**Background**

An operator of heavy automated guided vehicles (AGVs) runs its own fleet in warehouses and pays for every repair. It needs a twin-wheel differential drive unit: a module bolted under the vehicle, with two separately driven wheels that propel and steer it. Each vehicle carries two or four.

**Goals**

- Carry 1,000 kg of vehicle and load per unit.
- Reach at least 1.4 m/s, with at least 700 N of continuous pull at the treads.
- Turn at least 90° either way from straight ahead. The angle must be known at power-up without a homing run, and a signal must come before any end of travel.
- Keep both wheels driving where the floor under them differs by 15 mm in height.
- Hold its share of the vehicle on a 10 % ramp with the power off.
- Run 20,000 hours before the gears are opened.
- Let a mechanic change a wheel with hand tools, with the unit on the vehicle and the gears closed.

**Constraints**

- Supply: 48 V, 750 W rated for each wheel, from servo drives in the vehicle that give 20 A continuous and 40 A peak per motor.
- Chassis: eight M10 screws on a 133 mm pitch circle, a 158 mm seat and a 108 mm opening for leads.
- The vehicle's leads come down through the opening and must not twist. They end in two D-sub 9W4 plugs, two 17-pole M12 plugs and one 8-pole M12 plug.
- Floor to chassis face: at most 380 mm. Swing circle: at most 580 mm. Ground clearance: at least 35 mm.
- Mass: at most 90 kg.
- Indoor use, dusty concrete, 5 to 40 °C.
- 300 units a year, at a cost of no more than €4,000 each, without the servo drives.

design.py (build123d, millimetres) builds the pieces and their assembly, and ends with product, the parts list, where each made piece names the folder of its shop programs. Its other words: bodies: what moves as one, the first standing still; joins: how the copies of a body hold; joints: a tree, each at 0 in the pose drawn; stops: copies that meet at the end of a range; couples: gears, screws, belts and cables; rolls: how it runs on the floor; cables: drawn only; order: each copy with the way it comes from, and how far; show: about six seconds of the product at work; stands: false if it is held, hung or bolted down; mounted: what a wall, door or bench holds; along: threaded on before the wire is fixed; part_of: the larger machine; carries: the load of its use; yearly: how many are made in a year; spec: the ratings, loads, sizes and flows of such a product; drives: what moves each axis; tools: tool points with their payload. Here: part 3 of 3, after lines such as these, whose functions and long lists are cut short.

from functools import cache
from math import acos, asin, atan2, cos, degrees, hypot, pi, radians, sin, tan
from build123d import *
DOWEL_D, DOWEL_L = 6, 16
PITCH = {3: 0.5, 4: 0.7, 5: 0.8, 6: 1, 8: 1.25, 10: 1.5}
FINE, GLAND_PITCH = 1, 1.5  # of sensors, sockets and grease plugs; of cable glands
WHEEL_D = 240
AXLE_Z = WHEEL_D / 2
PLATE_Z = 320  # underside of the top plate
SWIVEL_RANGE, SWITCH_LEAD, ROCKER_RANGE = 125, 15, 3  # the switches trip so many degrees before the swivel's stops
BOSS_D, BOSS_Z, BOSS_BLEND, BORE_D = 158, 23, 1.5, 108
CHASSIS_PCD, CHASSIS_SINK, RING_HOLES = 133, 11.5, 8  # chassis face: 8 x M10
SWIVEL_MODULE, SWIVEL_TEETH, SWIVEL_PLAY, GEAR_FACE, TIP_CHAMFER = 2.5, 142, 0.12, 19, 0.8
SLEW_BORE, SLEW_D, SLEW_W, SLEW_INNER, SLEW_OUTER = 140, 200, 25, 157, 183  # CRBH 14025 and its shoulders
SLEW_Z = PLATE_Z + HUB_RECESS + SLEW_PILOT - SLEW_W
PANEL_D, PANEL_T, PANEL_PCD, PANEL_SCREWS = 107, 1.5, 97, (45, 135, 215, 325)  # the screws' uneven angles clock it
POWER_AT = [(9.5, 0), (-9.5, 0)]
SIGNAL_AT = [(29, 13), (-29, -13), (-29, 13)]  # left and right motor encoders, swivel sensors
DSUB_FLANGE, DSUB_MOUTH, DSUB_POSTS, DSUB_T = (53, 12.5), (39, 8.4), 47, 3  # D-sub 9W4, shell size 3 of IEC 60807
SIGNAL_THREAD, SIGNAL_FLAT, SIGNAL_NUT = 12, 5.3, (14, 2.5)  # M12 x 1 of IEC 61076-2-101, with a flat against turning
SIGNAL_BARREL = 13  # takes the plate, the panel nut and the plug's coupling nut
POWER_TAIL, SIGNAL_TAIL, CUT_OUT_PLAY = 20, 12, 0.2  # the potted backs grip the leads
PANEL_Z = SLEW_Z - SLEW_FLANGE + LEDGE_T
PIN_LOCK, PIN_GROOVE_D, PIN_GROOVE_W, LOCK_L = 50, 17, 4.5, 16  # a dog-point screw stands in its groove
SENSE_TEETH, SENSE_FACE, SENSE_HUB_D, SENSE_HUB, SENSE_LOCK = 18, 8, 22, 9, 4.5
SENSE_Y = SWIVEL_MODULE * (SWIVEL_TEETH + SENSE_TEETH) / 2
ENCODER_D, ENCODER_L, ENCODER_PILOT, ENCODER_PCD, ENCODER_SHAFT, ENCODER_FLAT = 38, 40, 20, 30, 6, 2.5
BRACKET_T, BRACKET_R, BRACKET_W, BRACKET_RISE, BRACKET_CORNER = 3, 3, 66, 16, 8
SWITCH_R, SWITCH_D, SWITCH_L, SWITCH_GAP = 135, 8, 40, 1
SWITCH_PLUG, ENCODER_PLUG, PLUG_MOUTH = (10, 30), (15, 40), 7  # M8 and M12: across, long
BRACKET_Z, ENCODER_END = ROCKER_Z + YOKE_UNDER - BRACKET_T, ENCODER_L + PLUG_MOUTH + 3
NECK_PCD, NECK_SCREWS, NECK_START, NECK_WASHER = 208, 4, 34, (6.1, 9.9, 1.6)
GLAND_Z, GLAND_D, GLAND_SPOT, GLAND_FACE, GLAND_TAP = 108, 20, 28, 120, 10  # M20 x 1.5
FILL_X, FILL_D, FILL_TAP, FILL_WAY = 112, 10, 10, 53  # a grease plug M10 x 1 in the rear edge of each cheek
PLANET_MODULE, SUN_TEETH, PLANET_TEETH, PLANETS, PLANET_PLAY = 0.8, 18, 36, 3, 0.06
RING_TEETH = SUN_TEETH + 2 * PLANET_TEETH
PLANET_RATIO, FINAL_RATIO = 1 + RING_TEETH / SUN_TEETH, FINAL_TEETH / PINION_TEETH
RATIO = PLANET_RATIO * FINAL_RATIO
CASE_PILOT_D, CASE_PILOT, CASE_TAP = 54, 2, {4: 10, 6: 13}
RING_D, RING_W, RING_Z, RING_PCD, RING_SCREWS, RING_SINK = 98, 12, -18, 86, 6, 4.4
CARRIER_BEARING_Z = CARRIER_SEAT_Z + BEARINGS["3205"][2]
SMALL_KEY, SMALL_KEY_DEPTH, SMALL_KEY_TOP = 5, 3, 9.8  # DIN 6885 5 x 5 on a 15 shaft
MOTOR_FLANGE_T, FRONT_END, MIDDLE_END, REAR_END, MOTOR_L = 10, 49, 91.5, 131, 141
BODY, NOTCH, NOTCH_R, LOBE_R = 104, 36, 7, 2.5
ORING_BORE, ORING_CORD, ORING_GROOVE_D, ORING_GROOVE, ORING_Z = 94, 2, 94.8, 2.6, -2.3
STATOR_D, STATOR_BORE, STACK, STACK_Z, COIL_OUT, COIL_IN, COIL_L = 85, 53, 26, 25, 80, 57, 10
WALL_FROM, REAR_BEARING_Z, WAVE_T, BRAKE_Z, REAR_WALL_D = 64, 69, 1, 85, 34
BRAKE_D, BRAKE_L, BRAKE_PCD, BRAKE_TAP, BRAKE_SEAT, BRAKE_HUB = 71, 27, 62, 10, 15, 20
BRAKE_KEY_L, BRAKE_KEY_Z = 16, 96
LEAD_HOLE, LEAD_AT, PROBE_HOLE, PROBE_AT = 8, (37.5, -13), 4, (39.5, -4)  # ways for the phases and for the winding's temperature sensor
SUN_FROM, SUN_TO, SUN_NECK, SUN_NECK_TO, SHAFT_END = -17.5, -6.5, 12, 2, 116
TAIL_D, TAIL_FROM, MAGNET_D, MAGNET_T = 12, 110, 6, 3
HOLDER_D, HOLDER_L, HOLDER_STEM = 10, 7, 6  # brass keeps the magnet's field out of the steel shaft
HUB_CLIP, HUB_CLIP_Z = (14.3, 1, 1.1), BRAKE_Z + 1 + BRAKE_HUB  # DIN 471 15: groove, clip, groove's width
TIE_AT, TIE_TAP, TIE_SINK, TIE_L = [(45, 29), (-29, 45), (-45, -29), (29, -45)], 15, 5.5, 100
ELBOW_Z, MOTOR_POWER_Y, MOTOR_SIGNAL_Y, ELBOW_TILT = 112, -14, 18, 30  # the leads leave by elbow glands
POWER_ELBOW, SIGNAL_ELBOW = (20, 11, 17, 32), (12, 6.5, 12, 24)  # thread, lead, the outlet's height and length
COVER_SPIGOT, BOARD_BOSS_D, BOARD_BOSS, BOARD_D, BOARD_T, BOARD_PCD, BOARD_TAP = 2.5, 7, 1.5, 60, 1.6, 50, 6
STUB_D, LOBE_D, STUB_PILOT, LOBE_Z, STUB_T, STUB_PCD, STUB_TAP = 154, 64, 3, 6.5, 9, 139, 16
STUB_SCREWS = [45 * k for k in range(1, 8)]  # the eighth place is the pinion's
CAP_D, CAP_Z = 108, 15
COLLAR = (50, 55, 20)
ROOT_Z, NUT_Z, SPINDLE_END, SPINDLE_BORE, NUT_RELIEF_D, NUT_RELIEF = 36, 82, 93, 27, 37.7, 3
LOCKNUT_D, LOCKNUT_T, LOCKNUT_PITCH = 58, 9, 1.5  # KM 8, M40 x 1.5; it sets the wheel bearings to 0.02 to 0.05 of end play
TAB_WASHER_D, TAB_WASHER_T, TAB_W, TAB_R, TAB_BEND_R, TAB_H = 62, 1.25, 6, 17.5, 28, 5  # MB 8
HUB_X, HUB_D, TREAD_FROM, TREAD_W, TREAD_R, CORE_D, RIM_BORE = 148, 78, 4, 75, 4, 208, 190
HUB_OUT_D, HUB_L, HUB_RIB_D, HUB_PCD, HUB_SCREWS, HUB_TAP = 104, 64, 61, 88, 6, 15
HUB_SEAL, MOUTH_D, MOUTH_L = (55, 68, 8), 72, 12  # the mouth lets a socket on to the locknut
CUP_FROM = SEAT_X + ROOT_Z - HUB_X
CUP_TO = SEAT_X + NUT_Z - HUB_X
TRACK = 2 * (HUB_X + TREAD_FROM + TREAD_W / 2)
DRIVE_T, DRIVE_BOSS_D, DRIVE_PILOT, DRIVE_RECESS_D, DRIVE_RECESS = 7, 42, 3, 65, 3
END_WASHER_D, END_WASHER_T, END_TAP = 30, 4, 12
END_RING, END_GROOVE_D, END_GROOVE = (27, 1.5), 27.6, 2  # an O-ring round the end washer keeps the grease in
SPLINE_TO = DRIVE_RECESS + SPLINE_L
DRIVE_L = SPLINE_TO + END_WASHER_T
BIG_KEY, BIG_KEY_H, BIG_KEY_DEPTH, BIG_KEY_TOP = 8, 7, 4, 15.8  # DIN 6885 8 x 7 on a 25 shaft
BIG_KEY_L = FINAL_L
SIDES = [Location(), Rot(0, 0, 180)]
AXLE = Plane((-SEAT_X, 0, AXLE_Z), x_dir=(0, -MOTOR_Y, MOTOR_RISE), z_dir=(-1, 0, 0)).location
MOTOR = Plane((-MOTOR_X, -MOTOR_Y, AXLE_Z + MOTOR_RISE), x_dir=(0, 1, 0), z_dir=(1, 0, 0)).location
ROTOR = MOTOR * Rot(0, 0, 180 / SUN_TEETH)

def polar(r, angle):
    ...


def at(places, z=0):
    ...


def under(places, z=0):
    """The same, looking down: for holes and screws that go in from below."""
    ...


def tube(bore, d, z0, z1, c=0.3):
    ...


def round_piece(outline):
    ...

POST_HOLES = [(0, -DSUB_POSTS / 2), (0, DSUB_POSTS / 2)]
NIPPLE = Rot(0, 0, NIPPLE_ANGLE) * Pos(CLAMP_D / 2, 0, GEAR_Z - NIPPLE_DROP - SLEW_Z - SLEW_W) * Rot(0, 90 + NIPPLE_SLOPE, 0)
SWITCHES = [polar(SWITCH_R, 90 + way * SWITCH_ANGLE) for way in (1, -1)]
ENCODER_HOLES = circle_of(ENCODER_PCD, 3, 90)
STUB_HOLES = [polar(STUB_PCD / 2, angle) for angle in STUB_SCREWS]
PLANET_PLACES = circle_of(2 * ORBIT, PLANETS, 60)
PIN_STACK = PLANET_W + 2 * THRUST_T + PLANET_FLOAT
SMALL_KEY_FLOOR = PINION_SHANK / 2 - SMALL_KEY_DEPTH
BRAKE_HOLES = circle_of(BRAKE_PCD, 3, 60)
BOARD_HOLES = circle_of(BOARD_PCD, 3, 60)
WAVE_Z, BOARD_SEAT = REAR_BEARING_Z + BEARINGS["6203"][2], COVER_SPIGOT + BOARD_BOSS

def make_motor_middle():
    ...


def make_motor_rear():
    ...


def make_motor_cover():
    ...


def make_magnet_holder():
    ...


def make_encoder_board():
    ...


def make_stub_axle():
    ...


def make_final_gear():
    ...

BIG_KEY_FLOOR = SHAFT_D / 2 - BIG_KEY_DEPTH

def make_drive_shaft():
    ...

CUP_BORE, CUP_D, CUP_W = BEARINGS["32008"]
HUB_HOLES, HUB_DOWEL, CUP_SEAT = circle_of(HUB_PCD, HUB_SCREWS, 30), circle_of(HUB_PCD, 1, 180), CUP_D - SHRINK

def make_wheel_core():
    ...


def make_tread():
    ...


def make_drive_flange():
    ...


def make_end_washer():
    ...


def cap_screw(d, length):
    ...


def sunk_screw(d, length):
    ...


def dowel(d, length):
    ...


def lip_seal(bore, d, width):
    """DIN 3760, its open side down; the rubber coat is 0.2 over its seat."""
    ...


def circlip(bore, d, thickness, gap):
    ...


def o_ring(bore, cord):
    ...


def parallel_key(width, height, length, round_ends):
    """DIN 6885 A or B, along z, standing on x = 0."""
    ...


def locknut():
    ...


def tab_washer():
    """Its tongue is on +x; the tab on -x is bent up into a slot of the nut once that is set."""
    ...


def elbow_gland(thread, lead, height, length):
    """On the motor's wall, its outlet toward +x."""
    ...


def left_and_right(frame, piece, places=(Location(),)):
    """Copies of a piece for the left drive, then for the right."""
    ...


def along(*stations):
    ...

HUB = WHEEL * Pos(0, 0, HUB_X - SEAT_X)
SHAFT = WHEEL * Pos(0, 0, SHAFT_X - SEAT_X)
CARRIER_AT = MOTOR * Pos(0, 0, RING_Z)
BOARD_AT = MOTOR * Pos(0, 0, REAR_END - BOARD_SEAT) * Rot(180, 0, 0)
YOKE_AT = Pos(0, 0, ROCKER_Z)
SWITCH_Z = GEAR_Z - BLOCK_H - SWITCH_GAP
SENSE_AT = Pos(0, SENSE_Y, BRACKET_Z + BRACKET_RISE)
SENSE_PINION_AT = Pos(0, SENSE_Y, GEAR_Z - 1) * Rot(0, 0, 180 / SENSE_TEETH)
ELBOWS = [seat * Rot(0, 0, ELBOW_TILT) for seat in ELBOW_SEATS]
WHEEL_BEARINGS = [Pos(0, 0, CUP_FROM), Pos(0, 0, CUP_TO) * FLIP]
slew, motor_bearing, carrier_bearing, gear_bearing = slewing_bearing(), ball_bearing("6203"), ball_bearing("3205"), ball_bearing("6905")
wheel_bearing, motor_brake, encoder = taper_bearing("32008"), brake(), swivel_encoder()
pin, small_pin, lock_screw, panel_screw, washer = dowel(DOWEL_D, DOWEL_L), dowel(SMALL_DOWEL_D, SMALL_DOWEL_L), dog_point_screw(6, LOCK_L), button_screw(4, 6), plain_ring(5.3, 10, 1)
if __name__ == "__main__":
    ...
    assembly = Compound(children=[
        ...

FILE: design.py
        *left_and_right(MOTOR, make_motor_middle(), along(FRONT_END)),  # Motor middle
        *left_and_right(MOTOR, motor_brake[0], along(BRAKE_Z)),  # Brake
        *left_and_right(ROTOR, motor_brake[1], along(BRAKE_Z)),  # Brake disc
        *left_and_right(ROTOR, parallel_key(SMALL_KEY, SMALL_KEY, BRAKE_KEY_L, True), [Pos(SMALL_KEY_FLOOR, 0, BRAKE_KEY_Z)]),  # Brake key
        *left_and_right(ROTOR, circlip(HUB_CLIP[0], 19, HUB_CLIP[1], 2), along(HUB_CLIP_Z)),  # Brake circlip
        *left_and_right(MOTOR, cap_screw(4, 35), at(BRAKE_HOLES, BRAKE_Z + BRAKE_L)),  # Brake screw
        *left_and_right(ROTOR, make_magnet_holder(), along(SHAFT_END)),  # Magnet holder
        *left_and_right(ROTOR, dowel(MAGNET_D, MAGNET_T), along(SHAFT_END + HOLDER_L - MAGNET_T)),  # Encoder magnet
        *left_and_right(MOTOR, make_motor_rear(), along(MIDDLE_END)),  # Motor rear
        *left_and_right(MOTOR, make_motor_cover(), along(REAR_END)),  # Motor cover
        *left_and_right(BOARD_AT, make_encoder_board()),  # Encoder board
        *left_and_right(BOARD_AT, cap_screw(3, 6), at(BOARD_HOLES, BOARD_T)),  # Board screw
        *left_and_right(MOTOR, cap_screw(5, TIE_L), at(TIE_AT, MOTOR_L - TIE_SINK)),  # Tie screw
        *left_and_right(MOTOR, elbow_gland(*POWER_ELBOW), ELBOWS[:1]),  # Power gland
        *left_and_right(MOTOR, elbow_gland(*SIGNAL_ELBOW), ELBOWS[1:]),  # Signal gland
        *left_and_right(AXLE, make_stub_axle()),  # Stub axle
        *left_and_right(AXLE, sunk_screw(6, 20), at(STUB_HOLES, STUB_T)),  # Stub axle screw
        *left_and_right(AXLE, round_piece(tube(*COLLAR[:2], 0, COLLAR[2], 0.5)), along(CAP_Z)),  # Seal collar
        *left_and_right(AXLE, gear_bearing[0]),  # Gear bearing inner
        *left_and_right(AXLE, gear_bearing[1]),  # Gear bearing outer
        *left_and_right(AXLE, tab_washer(), along(NUT_Z)),  # Tab washer
        *left_and_right(AXLE, locknut(), along(NUT_Z + TAB_WASHER_T)),  # Locknut
        *left_and_right(SHAFT, make_final_gear()),  # Final gear
        *left_and_right(SHAFT, make_drive_shaft()),  # Drive shaft
        *left_and_right(SHAFT, parallel_key(BIG_KEY, BIG_KEY_H, BIG_KEY_L, False), [Pos(BIG_KEY_FLOOR, 0, BIG_KEY_L / 2)]),  # Shaft key
        *left_and_right(HUB, make_wheel_core()),  # Wheel core
        *left_and_right(HUB, make_tread(), along(TREAD_FROM)),  # Tread
        *left_and_right(HUB, wheel_bearing[0], WHEEL_BEARINGS),  # Wheel bearing cone
        *left_and_right(HUB, wheel_bearing[1], WHEEL_BEARINGS),  # Wheel bearing cup
        *left_and_right(HUB, lip_seal(*HUB_SEAL), under([(0, 0)], HUB_SEAL[2])),  # Hub seal
        *left_and_right(HUB, make_drive_flange(), along(HUB_L)),  # Drive flange
        *left_and_right(HUB, cap_screw(8, 20), at(HUB_HOLES, HUB_L + DRIVE_T)),  # Drive flange screw
        *left_and_right(HUB, pin, at(HUB_DOWEL, HUB_L + DRIVE_T - DOWEL_L - 0.5)),  # Hub dowel
        *left_and_right(HUB, make_end_washer(), along(HUB_L + SPLINE_TO)),  # End washer
        *left_and_right(HUB, o_ring(END_GROOVE_D, END_RING[1]), along(HUB_L + SPLINE_TO + END_WASHER_T / 2)),  # End O ring
        *left_and_right(HUB, sunk_screw(6, 12), along(HUB_L + DRIVE_L)),  # End screw
    ])

# ======== The product ========
def made(folder, material, finish, **more):
    return {"folder": folder, "material": material, "finish": finish, **more}


def bought(name, grams, finish="steel", material="steel", **more):
    return {"bought": name, "grams": grams, "finish": finish, "material": material, **more}


def thread(male, d, pitch, z0, z1, x=0, y=0):
    return {"male": male, "d": d, "pitch": pitch, "from": [x, y, z0], "to": [x, y, z1]}


def some(name, count, first=1):
    return [f"{name}-{first + k}" for k in range(count)]


def put(copies, way=None, travel=0, **more):
    step = {"put": [copies] if isinstance(copies, str) else copies, **more}
    return {**step, "from": list(way), "travel": travel} if way else step


def spot(place):
    return [round(v, 3) for v in place.position]


def heading(frame, x=1, y=0, z=0):
    """A direction of the frame, as the product sees it."""
    return [round(v, 4) for v in (frame * Pos(x, y, z)).position - frame.position]


def cable(d, finish, *legs, frame=Location()):
    """Each leg: the body that the cable is fast to there, a point and the way it runs."""
    return {"d": d, "finish": finish, "through": [[body, spot(frame * Pos(*point)), heading(frame, *way)] for body, point, way in legs]}


UP, DOWN, FRONT, REAR = (0, 0, 1), (0, 0, -1), (0, -1, 0), (0, 1, 0)
GREY, BLACK = "#b4b4b2 paint", "#1d1d1f paint"
GEAR_STEEL, SHAFT_STEEL, C45, ALUMINIUM = "case-hardening steel 16MnCr5", "alloy steel 42CrMo4", "steel C45", "aluminium 6061-T6"
SLEWING, FRAMELESS = "crossed-roller bearing CRBH 14025 UU, 140 x 200 x 25, sealed", "frameless brushless motor 85 x 26, 48 V 750 W, 2.39 N m at 3000 rpm, PT1000 in its winding"
BRAKE, ENCODER = "spring-applied brake 24 V 11 W, 3.2 N m", "multi-turn absolute encoder 38 mm, 24 V, CANopen, M12 socket"
CARRIER_BEARING = "double-row angular contact ball bearing 3205 A-2RS, 25 x 52 x 20.6"

PIECES = {
    "Top plate": made("top_plate", C45, "#c9cacc steel"),
    "Ring gear": made("ring_gear", C45, "#8e8d89 steel"),
    "Stop block": made("stop_block", C45, "blackened steel"),
    "Bearing hub": made("bearing_hub", C45, "#8e8d89 steel"),
    "Clamp ring": made("clamp_ring", C45, "blackened steel"),
    "Connector plate": made("connector_plate", "mild steel S235", "blackened steel"),
    "Yoke": made("yoke", "ductile iron", "blackened steel"),
    "Rocker pin": made("rocker_pin", C45, "steel"),
    "Stop pad": made("stop_pad", C45, "blackened steel"),
    "Sensor bracket": made("sensor_bracket", "structural steel S355", "zinc steel"),  # the cold-forming grade, S355MC
    "Encoder pinion": made("encoder_pinion", C45, "blackened steel"),
    "Neck": made("neck", "structural steel S355", "blackened steel"),
    "Housing": made("housing", "aluminium A356", GREY),  # heat-treated to T6 by the foundry
    "Cable liner": made("cable_liner", "acetal (POM)", "black plastic"),
    "Gear case": made("gear_case", ALUMINIUM, GREY),
    "Planet ring": made("planet_ring", SHAFT_STEEL, "steel"),
    "Carrier": made("carrier", SHAFT_STEEL, "steel"),
    "Planet": made("planet", GEAR_STEEL, "steel"),
    "Planet pin": made("planet_pin", GEAR_STEEL, "steel"),
    "Output pinion": made("output_pinion", GEAR_STEEL, "steel"),
    "Pinion nut": made("pinion_nut", C45, "steel"),
    "Motor front": made("motor_front", ALUMINIUM, BLACK),
    "Motor middle": made("motor_middle", ALUMINIUM, BLACK),
    "Motor rear": made("motor_rear", ALUMINIUM, BLACK),
    "Motor cover": made("motor_cover", ALUMINIUM, "#bdbcb8 aluminium"),
    "Rotor shaft": made("rotor_shaft", GEAR_STEEL, "steel"),
    "Magnet holder": made("magnet_holder", "brass C360", "brass"),
    "Encoder board": made("encoder_board", "FR4", "green plastic"),
    "Stub axle": made("stub_axle", SHAFT_STEEL, "blackened steel", threads=[thread(True, CUP_BORE, LOCKNUT_PITCH, SPINDLE_END, NUT_Z)]),
    "Final gear": made("final_gear", GEAR_STEEL, "steel"),
    "Drive shaft": made("drive_shaft", SHAFT_STEEL, "steel"),
    "Wheel core": made("wheel_core", "ductile iron", "#353535 paint"),
    "Tread": made("tread", "rubber", "#c4822e rubber"),
    "Drive flange": made("drive_flange", C45, "blackened steel"),
    "End washer": made("end_washer", C45, "blackened steel"),
    "Slewing bearing inner": bought(SLEWING, 1360),
    "Slewing bearing outer": bought(SLEWING, 1600),
    "Stator": bought(FRAMELESS, 880, "copper"),
    "Rotor": bought(FRAMELESS, 340),
    "Brake": bought(BRAKE, 560, "blackened steel"),
    "Brake disc": bought(BRAKE, 80),
    "Swivel encoder": bought(ENCODER, 110, "aluminium", "aluminium", threads=[
        *(thread(False, 3, PITCH[3], 0, -6, x, y) for x, y in ENCODER_HOLES), thread(True, SIGNAL_THREAD, FINE, -ENCODER_L, -ENCODER_END)]),
    "Swivel encoder shaft": bought(ENCODER, 7),
    "Limit switch": bought("inductive proximity switch M8 x 1, 24 V, PNP, range 2 mm, M8 socket", 15, threads=[thread(True, SWITCH_D, FINE, 0, -SWITCH_L)]),
    "Switch plug": bought("M8 plug, 3 poles, moulded on its lead", 6, "black plastic", "PA6", threads=[thread(False, SWITCH_D, FINE, 0, PLUG_MOUTH)]),
    "Encoder plug": bought("M12 plug, 5 poles, moulded on its lead", 14, "black plastic", "PA6", threads=[thread(False, SIGNAL_THREAD, FINE, 0, PLUG_MOUTH)]),
    "Power socket": bought("D-sub 9W4 panel connector, four contacts of 40 A and five of 5 A, potted on its lead", 35, "nickel",
                           threads=[thread(False, 3, PITCH[3], 0, -DSUB_T, x, y) for x, y in POST_HOLES]),
    "Jack post": bought("D-sub jack post M3 x 5", 1, "nickel", "brass", threads=[thread(True, 3, PITCH[3], 0, -5)]),
    "Signal socket": bought("M12 rear-mounting panel socket, 17 poles, 1.5 A, potted on its lead", 14, "nickel", "brass", threads=[thread(True, SIGNAL_THREAD, FINE, 0, SIGNAL_BARREL)]),
    "Sensor socket": bought("M12 rear-mounting panel socket, 8 poles, 2 A, potted on its leads", 14, "nickel", "brass", threads=[thread(True, SIGNAL_THREAD, FINE, 0, SIGNAL_BARREL)]),
    "Socket nut": bought("panel nut M12 x 1, 14 across, 2.5 thick", 1, "nickel", "brass", threads=[thread(False, SIGNAL_THREAD, FINE, 0, SIGNAL_NUT[1])]),
    "Power gland": bought("elbow cable gland M20 x 1.5, rotatable, for 7 to 13", 60, "nickel", "zinc", threads=[thread(True, POWER_ELBOW[0], GLAND_PITCH, 0, -6)]),
    "Signal gland": bought("elbow cable gland M12 x 1.5, rotatable, for 3.5 to 7", 25, "nickel", "zinc", threads=[thread(True, SIGNAL_ELBOW[0], GLAND_PITCH, 0, -6)]),
    "Cable gland": bought("split cable gland M20 x 1.5, round the moulded splitter of the sensors' lead", 10, "black plastic", "PA6", threads=[thread(True, GLAND_D, GLAND_PITCH, 0, -8)]),
    "Rocker bush": bought("self-lubricating flanged bush ISO 3547, 20 x 23 x 16.5, PTFE-lined, steel-backed", 15),
    "Rocker set screw": bought("dog-point set screw ISO 4028 M6 x 16", 2.5, "blackened steel", threads=[thread(True, 6, PITCH[6], 0, 3 - LOCK_L)]),
    "Dust cap": bought("push-in cap for a 23 mm bore", 1, "black plastic", "LDPE"),
    "Grease nipple": bought("flush grease nipple DIN 3405 A M6 x 1", 2, "zinc steel", threads=[thread(True, 6, PITCH[6], 0, -6)]),
    "Motor bearing inner": {"bought": "BEARING 6203"},
    "Motor bearing outer": {"bought": "BEARING 6203"},
    "Carrier bearing inner": bought(CARRIER_BEARING, 60),
    "Carrier bearing outer": bought(CARRIER_BEARING, 120),
    "Gear bearing inner": bought("ball bearing 6905-2RS, 25 x 42 x 9", 14),
    "Gear bearing outer": bought("ball bearing 6905-2RS, 25 x 42 x 9", 28),
    "Wheel bearing cone": bought("tapered roller bearing 32008 X, 40 x 68 x 19", 185),
    "Wheel bearing cup": bought("tapered roller bearing 32008 X, 40 x 68 x 19", 90),
    "Needle bearing": bought("drawn-cup needle bearing HK0810, 8 x 12 x 10", 3),
    "Neck washer": bought("lock washer DIN 7980 6", 0.6, "zinc steel"),
    "Thrust washer": bought("hardened shim washer DIN 988 8 x 14 x 1", 1),
    "Seal collar": bought("ground inner ring IR 50 x 55 x 20", 64, "#6b6962 steel"),
    "Hub seal": bought("shaft seal DIN 3760 55 x 68 x 8 NBR", 16, "black rubber", "rubber NBR"),
    "Motor seal": bought("shaft seal DIN 3760 17 x 30 x 7 FKM", 6, "black rubber", "rubber FKM"),
    "Pilot O ring": {"bought": f"ORING {ORING_BORE}x{ORING_CORD}", "material": "rubber NBR"},
    "End O ring": {"bought": f"ORING {END_RING[0]}x{END_RING[1]}", "material": "rubber NBR"},
    "Wave washer": bought("wave spring washer 33 x 39.5 for a 40 mm bearing, free height 3", 1, material="spring steel"),  # drawn flat, at its fitted height
    "Bore circlip": bought("circlip DIN 472 52 x 2", 8, "blackened steel", "spring steel", flexible=True),
    "Motor circlip": bought("circlip DIN 472 40 x 1.75", 5, "blackened steel", "spring steel", flexible=True),
    "Shaft circlip": bought("circlip DIN 471 25 x 1.2", 2, "blackened steel", "spring steel", flexible=True),
    "Brake circlip": bought("circlip DIN 471 15 x 1", 1, "blackened steel", "spring steel", flexible=True),
    "Locknut": bought("bearing nut DIN 981 KM 8, M40 x 1.5", 85, threads=[thread(False, CUP_BORE, LOCKNUT_PITCH, 0, LOCKNUT_T)]),
    "Tab washer": bought("tab washer DIN 5406 MB 8", 12),
    "Grease plug": bought("screw plug DIN 906 M10 x 1", 4, threads=[thread(True, FILL_D, FINE, 0, -8)]),
    "Case dowel": bought("pull dowel ISO 8735 6 x 30, tapped M4", 6),
    "Pinion key": bought("parallel key DIN 6885 A 5 x 5 x 25", 5),
    "Brake key": bought("parallel key DIN 6885 A 5 x 5 x 16", 3),
    "Shaft key": bought("parallel key DIN 6885 B 8 x 7 x 16", 7),
    "Encoder magnet": {"bought": "MAGNET 6x3"},  # magnetised across its diameter
    **{name: {"bought": size, "finish": "steel" if "dowel" in name else "zinc steel"} for name, size in {
        "Ring gear screw": "ISO10642 M6x16", "Block screw": "ISO4762 M6x16", "Block dowel": "ISO2338 6x16", "Bearing hub screw": "ISO4762 M6x30",
        "Connector plate screw": "ISO7380 M4x6", "Yoke screw": "ISO10642 M6x30", "Bracket washer": "ISO7089 M5", "Bracket screw": "ISO4762 M5x12",
        "Encoder screw": "ISO4762 M3x8", "Pinion set screw": "ISO4026 M4x8", "Switch nut": "ISO4035 M8x1", "Neck screw": "ISO4762 M6x25",
        "Gear case screw": "ISO4762 M6x25", "Planet ring screw": "ISO4762 M4x16", "Motor screw": "ISO4762 M6x20",
        "Brake screw": "ISO4762 M4x35", "Board screw": "ISO4762 M3x6", "Tie screw": "ISO4762 M5x100", "Stub axle screw": "ISO10642 M6x20",
        "Drive flange screw": "ISO4762 M8x20", "End screw": "ISO10642 M6x12", "Ring gear dowel": "ISO2338 6x16", "Neck dowel": "ISO2338 6x16", "Hub dowel": "ISO2338 6x16",
        "Pinion screw": "ISO4762 M5x50", "Ring dowel": "ISO2338 4x12", "Motor dowel": "ISO2338 4x12"}.items()},
}

MOTOR_TORQUE, MOTOR_RPM, EFFICIENCY, PAYLOAD_KG = 2.39, 3000, 0.85, 1000
BODIES = {
    "top": ["Top plate-1"],
    "yoke": ["Yoke-1", "Slewing bearing outer-1", "Clamp ring-1", "Grease nipple-1", "Sensor bracket-1", "Swivel encoder-1", "Encoder plug-1", *some("Yoke screw", 8), *some("Rocker pin", 2),
             *some("Rocker set screw", 2), *some("Bracket washer", 2), *some("Bracket screw", 2), *some("Encoder screw", 3), *some("Limit switch", 2), *some("Switch nut", 4), *some("Switch plug", 2)],
    "encoder pinion": ["Encoder pinion-1", "Swivel encoder shaft-1", "Pinion set screw-1"],
    "housing": ["Housing-1", "Neck-1", "Neck dowel-1", "Cable liner-1", "Cable gland-1", *some("Neck screw", NECK_SCREWS), *some("Neck washer", NECK_SCREWS),
                *some("Stop pad", 2), *some("Rocker bush", 2), "Dust cap-1"],
}
# Swivel and rocker have no drive: the two wheels on the floor turn and hold them
JOINTS = [
    {"name": "swivel", "type": "hinge", "on": "top", "moves": "yoke", "at": [0, 0, SLEW_Z + SLEW_W / 2], "axis": UP, "range": [-SWIVEL_RANGE, SWIVEL_RANGE], "holds_by": "load"},
    {"name": "encoder pinion", "type": "hinge", "on": "yoke", "moves": "encoder pinion", "at": spot(SENSE_AT), "axis": UP},
    {"name": "rocker", "type": "hinge", "on": "yoke", "moves": "housing", "at": spot(YOKE_AT), "axis": REAR, "range": [-ROCKER_RANGE, ROCKER_RANGE], "holds_by": "load"},
]
COUPLES = [{"follows": "encoder pinion", "drive": "swivel", "ratio": SWIVEL_TEETH / SENSE_TEETH, "between": ["Encoder pinion-1", "Ring gear-1"]}]
# Every screw goes in with medium thread-locker, and the faces round the grease with anaerobic sealant; neither is listed
JOINS = [["Dust cap-1", "Neck-1", "press"], ["Ring gear dowel-1", "Top plate-1", "press"], ["Neck dowel-1", "Housing-1", "press"],
         ["Cable liner-1", "Housing-1", "snap"], *([f"Block dowel-{k}", "Ring gear-1", "press"] for k in (1, 2)),
         *([f"Rocker bush-{k}", "Neck-1", "press"] for k in (1, 2)), *([f"Stop pad-{k}", "Neck-1", "glue"] for k in (1, 2))]
DRIVES, GEARMOTORS, WHEELS = [], [], []

for k, (hand, side) in enumerate(zip(("left", "right"), SIDES)):
    def of(name, count=1):
        """This drive's copies of a piece."""
        return some(name, count, k * count + 1)

    def one(name):
        return f"{name}-{k + 1}"

    out, tail, away = (2 * k - 1, 0, 0), (1 - 2 * k, 0, 0), 2 * k - 1
    planets, needles, pins, thrust = of("Planet", PLANETS), of("Needle bearing", PLANETS), of("Planet pin", PLANETS), of("Thrust washer", 2 * PLANETS)
    motor_rings = list(zip(of("Motor bearing inner", 2), of("Motor bearing outer", 2)))
    carrier_rings = [one("Carrier bearing inner"), one("Carrier bearing outer")]
    wheel_rings = list(zip(of("Wheel bearing cone", 2), of("Wheel bearing cup", 2)))

    BODIES["housing"] += [*map(one, ("Gear case", "Case dowel", "Ring dowel", "Motor dowel", "Bore circlip", "Planet ring", "Motor front", "Pilot O ring", "Motor seal", "Stator", "Wave washer", "Motor circlip", "Motor middle", "Brake", "Motor rear", "Motor cover",
                                     "Encoder board", "Power gland", "Signal gland", "Carrier bearing outer", "Stub axle", "Grease plug", "Seal collar", "Gear bearing outer", "Tab washer", "Locknut")),
                          *of("Gear case screw", 4), *of("Planet ring screw", RING_SCREWS), *of("Motor screw", 4), *of("Motor bearing outer", 2), *of("Brake screw", 3),
                          *of("Board screw", 3), *of("Tie screw", 4), *of("Stub axle screw", len(STUB_SCREWS)), *of("Wheel bearing cone", 2)]
    BODIES[f"{hand} wheel"] = [*map(one, ("Wheel core", "Tread", "Hub seal", "Hub dowel", "Drive flange", "End washer", "End O ring", "End screw", "Drive shaft", "Shaft key", "Final gear", "Gear bearing inner")),
                               *of("Wheel bearing cup", 2), *of("Drive flange screw", HUB_SCREWS)]
    BODIES[f"{hand} carrier"] = [*map(one, ("Carrier", "Output pinion", "Pinion key", "Pinion nut", "Pinion screw", "Shaft circlip", "Carrier bearing inner")), *pins, *thrust]
    BODIES[f"{hand} rotor"] = [*map(one, ("Rotor shaft", "Rotor", "Brake disc", "Brake key", "Brake circlip", "Magnet holder", "Encoder magnet")), *of("Motor bearing inner", 2)]
    JOINTS += [{"name": f"{hand} {body}", "type": "hinge", "on": "housing", "moves": f"{hand} {body}", "at": spot(side * place), "axis": [1, 0, 0]}
               for body, place in (("wheel", HUB * Pos(0, 0, (CUP_FROM + CUP_TO) / 2)), ("carrier", MOTOR * Pos(0, 0, CARRIER_BEARING_Z)), ("rotor", MOTOR * Pos(0, 0, STACK_Z)))]
    COUPLES += [{"follows": f"{hand} carrier", "drive": f"{hand} wheel", "ratio": -FINAL_RATIO, "between": [one("Output pinion"), one("Final gear")]},
                {"follows": f"{hand} rotor", "drive": f"{hand} carrier", "ratio": PLANET_RATIO, "between": [one("Rotor shaft"), planets[0]]}]
    for n, place in enumerate(at(PLANET_PLACES, PIN_STACK / 2)):
        name = f"{hand} planet {n + 1}"
        BODIES[name] = [planets[n], needles[n]]
        JOINTS.append({"name": name, "type": "hinge", "on": f"{hand} carrier", "moves": name, "at": spot(side * CARRIER_AT * place), "axis": [1, 0, 0]})
        COUPLES.append({"follows": name, "drive": f"{hand} carrier", "ratio": -RING_TEETH / PLANET_TEETH, "between": [planets[n], one("Planet ring")]})
        JOINS += [[needles[n], planets[n], "press"], [pins[n], one("Carrier"), "press"]]
    rated = MOTOR_TORQUE * RATIO * EFFICIENCY
    DRIVES.append({"joint": f"{hand} wheel", "by": [one("Stator"), one("Rotor")], "rated": int(rated), "peak": int(2 * rated), "speed": MOTOR_RPM * 6 / RATIO, "brake": True})
    JOINS += [[one(a), one(b), how] for a, b, how in (
        ("Tread", "Wheel core", "overmould"), ("Hub seal", "Wheel core", "press"), ("Seal collar", "Stub axle", "press"), ("Final gear", "Drive shaft", "press"),
        ("Gear bearing inner", "Drive shaft", "press"), ("Shaft key", "Drive shaft", "press"), ("Pinion nut", "Carrier", "glue"), ("Motor seal", "Motor front", "press"),
        ("Stator", "Motor front", "glue"), ("Rotor", "Rotor shaft", "press"), ("Magnet holder", "Rotor shaft", "glue"), ("Encoder magnet", "Magnet holder", "glue"),
        ("Bore circlip", "Gear case", "snap"), ("Motor circlip", "Motor middle", "snap"), ("Shaft circlip", "Carrier", "snap"), ("Brake circlip", "Rotor shaft", "snap"),
        ("Ring dowel", "Gear case", "press"), ("Motor dowel", "Gear case", "press"), ("Hub dowel", "Wheel core", "press"))]
    JOINS += [[one("Case dowel"), "Housing-1", "press"], *([inner, one("Rotor shaft"), "press"] for inner, _ in motor_rings), [motor_rings[0][1], one("Motor front"), "press"],
              [carrier_rings[0], one("Carrier"), "press"], *([cup, one("Wheel core"), "press"] for _, cup in wheel_rings)]

    GEARMOTORS += [
        {"group": f"{hand} rotor", "steps": [
            put(one("Rotor shaft")), put(one("Rotor"), out, 70), put(list(motor_rings[0]), out, 45), put(one("Magnet holder"), tail, 10), put(one("Encoder magnet"), tail, 10)]},
        {"group": f"{hand} middle", "steps": [put(one("Motor middle")), put(one("Wave washer"), out, 40), put(list(motor_rings[1]), out, 40), put(one("Motor circlip"), out, 25)]},
        {"group": f"{hand} cover", "steps": [put(one("Motor cover")), put(one("Encoder board"), out, 10), put(of("Board screw", 3), out, 10)]},
        {"group": f"{hand} motor", "steps": [
            put(one("Motor front")), put(one("Motor seal"), out, 20), put(one("Stator"), tail, 45), put(f"@{hand} rotor", tail, 85), put(f"@{hand} middle", tail, 80),
            put(one("Brake key"), path=[heading(side * ROTOR, 8), [-away * 40, 0, 0]]), put([one("Brake"), one("Brake disc")], tail, 45), put(of("Brake screw", 3), tail, 55),
            put(one("Brake circlip"), tail, 25), put(one("Motor rear"), tail, 40),
            put([one("Power gland"), one("Signal gland")], (0, -away, 0), 10), put(f"@{hand} cover", tail, 15), put(of("Tie screw", 4), tail, 110), put(one("Pilot O ring"), out, 20)]},
        *({"group": f"{hand} planet {n + 1}", "steps": [put(planets[n]), put(needles[n], tail, 12)]} for n in range(PLANETS)),
        {"group": f"{hand} carrier", "steps": [
            put(one("Carrier")), put(one("Pinion nut"), tail, 12), put(thrust[:PLANETS], tail, 5), *(put(f"@{hand} planet {n + 1}", tail, 15) for n in range(PLANETS)), put(thrust[PLANETS:], tail, 5), put(pins, tail, 25)]},
        {"group": f"{hand} gearmotor", "steps": [
            put(one("Gear case")), put([one("Ring dowel"), one("Motor dowel")], tail, 30), put(carrier_rings, tail, 60), put(one("Bore circlip"), tail, 35), put(f"@{hand} carrier", tail, 60),
            put(one("Shaft circlip"), out, 10), put(one("Planet ring"), tail, 25), put(of("Planet ring screw", RING_SCREWS), tail, 30), put(f"@{hand} motor", tail, 25), put(of("Motor screw", 4), tail, 160)]},
        put(f"@{hand} gearmotor", path=[[-away * (CASE_PILOT + 0.5), 0, 0], [0, away * 160, 0]]),
        put(one("Case dowel"), out, 40), put(of("Gear case screw", 4), out, 45),
        {"group": f"{hand} pinion", "steps": [put(one("Output pinion")), put(one("Pinion key"), (0, -away, 0), 20)]},
        put(f"@{hand} pinion", out, 65), put(one("Pinion screw"), out, 70),
    ]
    WHEELS += [
        {"group": f"{hand} shaft", "steps": [
            put(one("Drive shaft")), put(one("Shaft key"), heading(side * SHAFT), 15), put(one("Final gear"), out, 130), put([one("Gear bearing inner"), one("Gear bearing outer")], out, 115)]},
        {"group": f"{hand} stub axle", "steps": [put(one("Stub axle")), put(one("Seal collar"), out, 80), put(f"@{hand} shaft", tail, 115)]},
        put(f"@{hand} stub axle", out, 30), put(of("Stub axle screw", len(STUB_SCREWS)), out, 30), put(one("Grease plug"), REAR, 15),
        {"group": f"{hand} wheel", "steps": [
            put(one("Wheel core")), put(one("Tread"), tail, 80),
            put(one("Hub dowel"), out, 25), put(list(wheel_rings[0]), tail, 35), put(one("Hub seal"), tail, 12), put(list(wheel_rings[1]), out, 50)]},
        put(f"@{hand} wheel", out, 95), put(one("Tab washer"), out, 35), put(one("Locknut"), out, 35), put(one("Drive flange"), out, 25),
        put(of("Drive flange screw", HUB_SCREWS), out, 30),
        {"group": f"{hand} end washer", "steps": [put(one("End washer")), put(one("End O ring"), out, 10)]}, put(f"@{hand} end washer", out, 10), put(one("End screw"), out, 25),
    ]

ORDER = [
    put("Housing-1"), put("Cable liner-1", UP, 45), put("Neck dowel-1", UP, 12),
    {"group": "neck", "steps": [put("Neck-1"), put("Rocker bush-1", path=[[0, 20, 0], [0, 0, 40]]), put("Rocker bush-2", path=[[0, -20, 0], [0, 0, 40]]), put("Dust cap-1", REAR, 35)]},
    put("@neck", UP, 15), put(some("Neck washer", NECK_SCREWS), UP, 30), put(some("Neck screw", NECK_SCREWS), UP, 50), put(some("Stop pad", 2), UP, 20),
    {"group": "bearing", "steps": [put("Clamp ring-1"), put("Grease nipple-1", heading(NIPPLE, 0, 0, 1), 12), put(["Slewing bearing inner-1", "Slewing bearing outer-1"], DOWN, 30), put("Bearing hub-1", DOWN, 30)]},
    {"group": "swivel", "steps": [
        put("Top plate-1"), put("Ring gear dowel-1", DOWN, 12), put("Ring gear-1", DOWN, 22), put(some("Ring gear screw", 8), DOWN, 20), put(some("Block dowel", 2), DOWN, 12), put(some("Stop block", 2), DOWN, 12),
        put(some("Block screw", 4), DOWN, 25), put("@bearing", DOWN, 35), put(some("Bearing hub screw", 8), DOWN, 45), put("Yoke-1", DOWN, 35), put(some("Yoke screw", 8), DOWN, 60)]},
    put("@swivel", UP, 40), put("Rocker pin-1", path=[[0, 60, 0], [0, 0, 100]]), put("Rocker pin-2", path=[[0, -60, 0], [0, 0, 100]]), put(some("Rocker set screw", 2), UP, 75),
    {"group": "sensors", "steps": [
        put("Sensor bracket-1"), put(["Swivel encoder-1", "Swivel encoder shaft-1"], DOWN, 45), put(some("Encoder screw", 3), UP, 25), put("Encoder pinion-1", UP, 20),
        put("Pinion set screw-1", heading(SENSE_PINION_AT), 40), put(some("Limit switch", 2), DOWN, 20), put(some("Switch nut", 2), UP, 15), put(some("Switch nut", 2, 3), DOWN, 30)]},
    put("@sensors", REAR, 70), put(some("Bracket washer", 2), DOWN, 30), put(some("Bracket screw", 2), DOWN, 40), put("Cable gland-1", REAR, 115),
    put(some("Switch plug", 2), DOWN, 15), put("Encoder plug-1", DOWN, 15), *GEARMOTORS,
    # The leads are drawn up through the bore and fixed to the plate above it; lowered, they coil in the well.
    {"group": "connector plate", "steps": [
        put("Connector plate-1"), put(some("Power socket", 2), DOWN, 10), put(some("Jack post", 4), UP, 12), put([*some("Signal socket", 2), "Sensor socket-1"], DOWN, 18), put(some("Socket nut", 3), UP, 15)]},
    put("@connector plate", UP, 70), put(some("Connector plate screw", len(PANEL_SCREWS)), UP, 60), *WHEELS,
]

# The vehicle's leads plug into five sockets on the fixed connector plate.
#   48 V battery, 20 A rated and 40 A for 3 s for each motor: a 30 A slow fuse and a servo drive each, the four 40 A contacts of a power socket,
#   4 x 4 mm2 cores to the three phases and the motor's frame
#   24 V, 0.5 A for each brake: the drive's brake output, two small contacts of the same socket, a 0.5 mm2 pair of the same lead
#   each winding's PT1000: the drive's temperature input, which trips at 120 C, two more contacts and a second pair; the fifth small contact codes left and right
#   5 V, 0.2 A for each encoder board: the drive's feedback input, a 17-pole signal socket, seven twisted pairs
#   24 V, 0.1 A for the swivel encoder (CANopen) and both limit switches (safety inputs): the 8-pole sensor socket, one lead that splits in the rear gland
#   The vehicle's stop button takes away the drives' torque and the brakes' current, and the springs brake.
# The leads are torsion cable for 360 degrees a metre. Each is held at both ends and lies in one loose turn in the well, 0.38 m long or more, which takes the swivel's twist.
POWER_LOOP = [(13, 62, 248), (43, 112, 228), (69, 135, 225), (83, 155, 226), (86, 177, 228), (75, 203, 234), (53, 229, 231), (20, 290, 207), (27, 351, 156)]  # radius, angle, height
SIGNAL_LOOP = [(31, 35, 249), (52, 75, 232), (83, 106, 233), (88, 147, 236), (88, 197, 239), (87, 249, 234), (73, 268, 225), (15, 302, 218), (18, 359, 203)]
SENSOR_LOOP = [(34, 173, 254), (46, 223, 241), (65, 258, 241), (80, 305, 234), (77, 6, 240), (46, 75, 243), (64, 91, 241)]
GLAND_AXIS, SPLIT_Y, COIL_END = AXLE_Z + GLAND_Z, GLAND_FACE + 10, STACK_Z + STACK + COIL_L - 2


def looped(socket, tail, loop, end, way):
    """Legs from the back of a socket, round its loop, to where the lead is held on the housing."""
    points = [Vector(*socket, PANEL_Z - tail), *(Vector(*polar(r, angle), z) for r, angle, z in loop), Vector(*end)]
    ways = [((b - a).normalized() + (c - b).normalized()).normalized() for a, b, c in zip(points, points[1:], points[2:])]
    return [("top", tuple(points[0]), DOWN), *(("housing", tuple(point), tuple(run)) for point, run in zip(points[1:], ways)), ("housing", end, way)]


def into_lead(aside, z):
    """Last legs of a wire in the motor: out through the power gland and round its elbow, into the lead's sheath."""
    *_, height, length = POWER_ELBOW
    return ("housing", (BODY / 2 + 2, MOTOR_POWER_Y + aside, ELBOW_Z + z), (1, 0, 0)), *(("housing", spot(ELBOWS[0] * Pos(x, 0.7 * aside, height + 0.7 * z)), heading(ELBOWS[0])) for x in (height - 4, length))


CABLES = []
for side in SIDES:
    motor = side * MOTOR
    for elbow, (_, d, height, length), colour, *way in zip(ELBOWS, (POWER_ELBOW, SIGNAL_ELBOW), ("orange rubber", "green rubber"), (POWER_AT[0], SIGNAL_AT[0]), (POWER_TAIL, SIGNAL_TAIL), (POWER_LOOP, SIGNAL_LOOP)):
        CABLES.append(cable(d, colour, *looped(*way, spot(MOTOR * elbow * Pos(length, 0, height)), heading(MOTOR * elbow, -1)), frame=side))
    CABLES += [
        *(cable(d, colour, ("housing", (u + x, v + y, COIL_END), UP), ("housing", (u + x, v + y, ELBOW_Z - 13 + z), UP), *into_lead(aside, z), frame=motor)
          for d, colour, (u, v), x, y, aside, z in ((3.3, "red plastic", LEAD_AT, -2, 0, 0, 1), (3.3, "yellow plastic", LEAD_AT, 1, 1.7, 1.7, -2), (3.3, "blue plastic", LEAD_AT, 1, -1.7, -1.7, -2),
                                                    (1.2, "black plastic", PROBE_AT, 0.7, 0, 5.5, -2), (1.2, "black plastic", PROBE_AT, -0.7, 0, 5.5, -0.5))),
        cable(3.3, "green plastic", ("housing", (BRAKE_HOLES[2][0] + 3, BRAKE_HOLES[2][1], ELBOW_Z + 2.5), (1, 0.2, 0)), *into_lead(-3.5, 3.5), frame=motor),
        *(cable(1.4, "white plastic", ("housing", (BRAKE_D / 2 - 1, y - 7, ELBOW_Z - 1), (1, 0, 0)), *into_lead(y + 4, 3), frame=motor) for y in (-0.8, 0.8)),
        cable(3, "grey plastic", ("housing", (BOARD_D / 2 - 2.5, 0, REAR_END - BOARD_SEAT - BOARD_T - 1.8), (1, 0, 0)), ("housing", (BODY / 2 - 3, MOTOR_SIGNAL_Y, ELBOW_Z), (1, 0.2, -0.1)), frame=motor),
    ]
PLUG_END, DRIP_R = BRACKET_Z + BRACKET_RISE - ENCODER_END + PLUG_MOUTH - ENCODER_PLUG[1], 17
CABLES += [
    cable(SIGNAL_ELBOW[1], "black rubber", *looped(SIGNAL_AT[2], SIGNAL_TAIL, SENSOR_LOOP, (0, GLAND_FACE - 16, GLAND_AXIS), REAR), ("housing", (0, SPLIT_Y, GLAND_AXIS), REAR)),
    cable(5, "black rubber", ("yoke", (0, SENSE_Y, PLUG_END), DOWN), ("yoke", (0, SENSE_Y - DRIP_R, PLUG_END - DRIP_R), FRONT), ("housing", (0, SENSE_Y - 2 * DRIP_R, PLUG_END), UP),
          ("housing", (0, SENSE_Y - 3 * DRIP_R, GLAND_AXIS + 3), FRONT), ("housing", (0, SPLIT_Y, GLAND_AXIS + 3), FRONT))]
for x, y in SWITCHES:
    way = x / abs(x)
    CABLES.append(cable(3, "black rubber", ("yoke", (x, y, SWITCH_Z - SWITCH_L + PLUG_MOUTH - SWITCH_PLUG[1]), DOWN), ("housing", (44 * way, GLAND_FACE + 22, GLAND_AXIS - 13), (-0.5 * way, 0.87, 0)),
                        ("housing", (17 * way, GLAND_FACE + 40, GLAND_AXIS - 7), (-way, 0, 0.3)), ("housing", (2.5 * way, GLAND_FACE + 25, GLAND_AXIS - 2.5), FRONT), ("housing", (2.5 * way, SPLIT_Y, GLAND_AXIS - 2.5), FRONT)))


def pose(seconds, travel, swivel=0, rocker=0):
    drive, steer = degrees(2 * travel / WHEEL_D), swivel * TRACK / WHEEL_D
    return {"move": {"roll": travel, "swivel": swivel, "rocker": rocker, "left wheel": round(drive + steer, 1), "right wheel": round(drive - steer, 1)}, "seconds": seconds}


product = {
    "name": "AGV differential drive wheel unit",
    "yearly": 300,
    "part_of": "automated guided vehicle",
    "stands": False,
    "mounted": ["Top plate-1"],
    "pieces": PIECES,
    "bodies": BODIES,
    "joins": JOINS,
    "joints": JOINTS,
    "stops": [{"joint": "swivel", "at": SWIVEL_RANGE, "between": ["Yoke-1", "Stop block-1"]}, {"joint": "swivel", "at": -SWIVEL_RANGE, "between": ["Yoke-1", "Stop block-2"]},
              {"joint": "rocker", "at": ROCKER_RANGE, "between": ["Stop pad-1", "Yoke-1"]}, {"joint": "rocker", "at": -ROCKER_RANGE, "between": ["Stop pad-2", "Yoke-1"]}],
    "couples": COUPLES,
    "drives": DRIVES,
    "tools": [{"on": "Top plate-1", "at": [0, 0, PLATE_Z + BOSS_Z], "payload_kg": PAYLOAD_KG}],
    "rolls": {"along": FRONT, "wheels": []},
    "cables": CABLES,
    "order": ORDER,
    "show": [pose(1.2, 300), pose(1, 300, swivel=90), pose(1.6, 300, swivel=-90), pose(1, 300), pose(0.4, 225, rocker=ROCKER_RANGE), pose(0.6, 75, rocker=-ROCKER_RANGE), pose(0.4, 0)],
    "carries": [{"on": ["Tread-1", "Tread-2"], "newtons": round(9.81 * PAYLOAD_KG), "way": UP}],
    "spec": {"grams": 75000,
             "size": [2 * (HUB_X + HUB_L + DRIVE_L), None, PLATE_Z + BOSS_Z], "mates": [["Top plate-1", f"PCD {CHASSIS_PCD}"]], "volts": 48, "watts": 1500,
             "loads": [{"joint": drive["joint"], "newton_metres": drive["peak"]} for drive in DRIVES]},
}
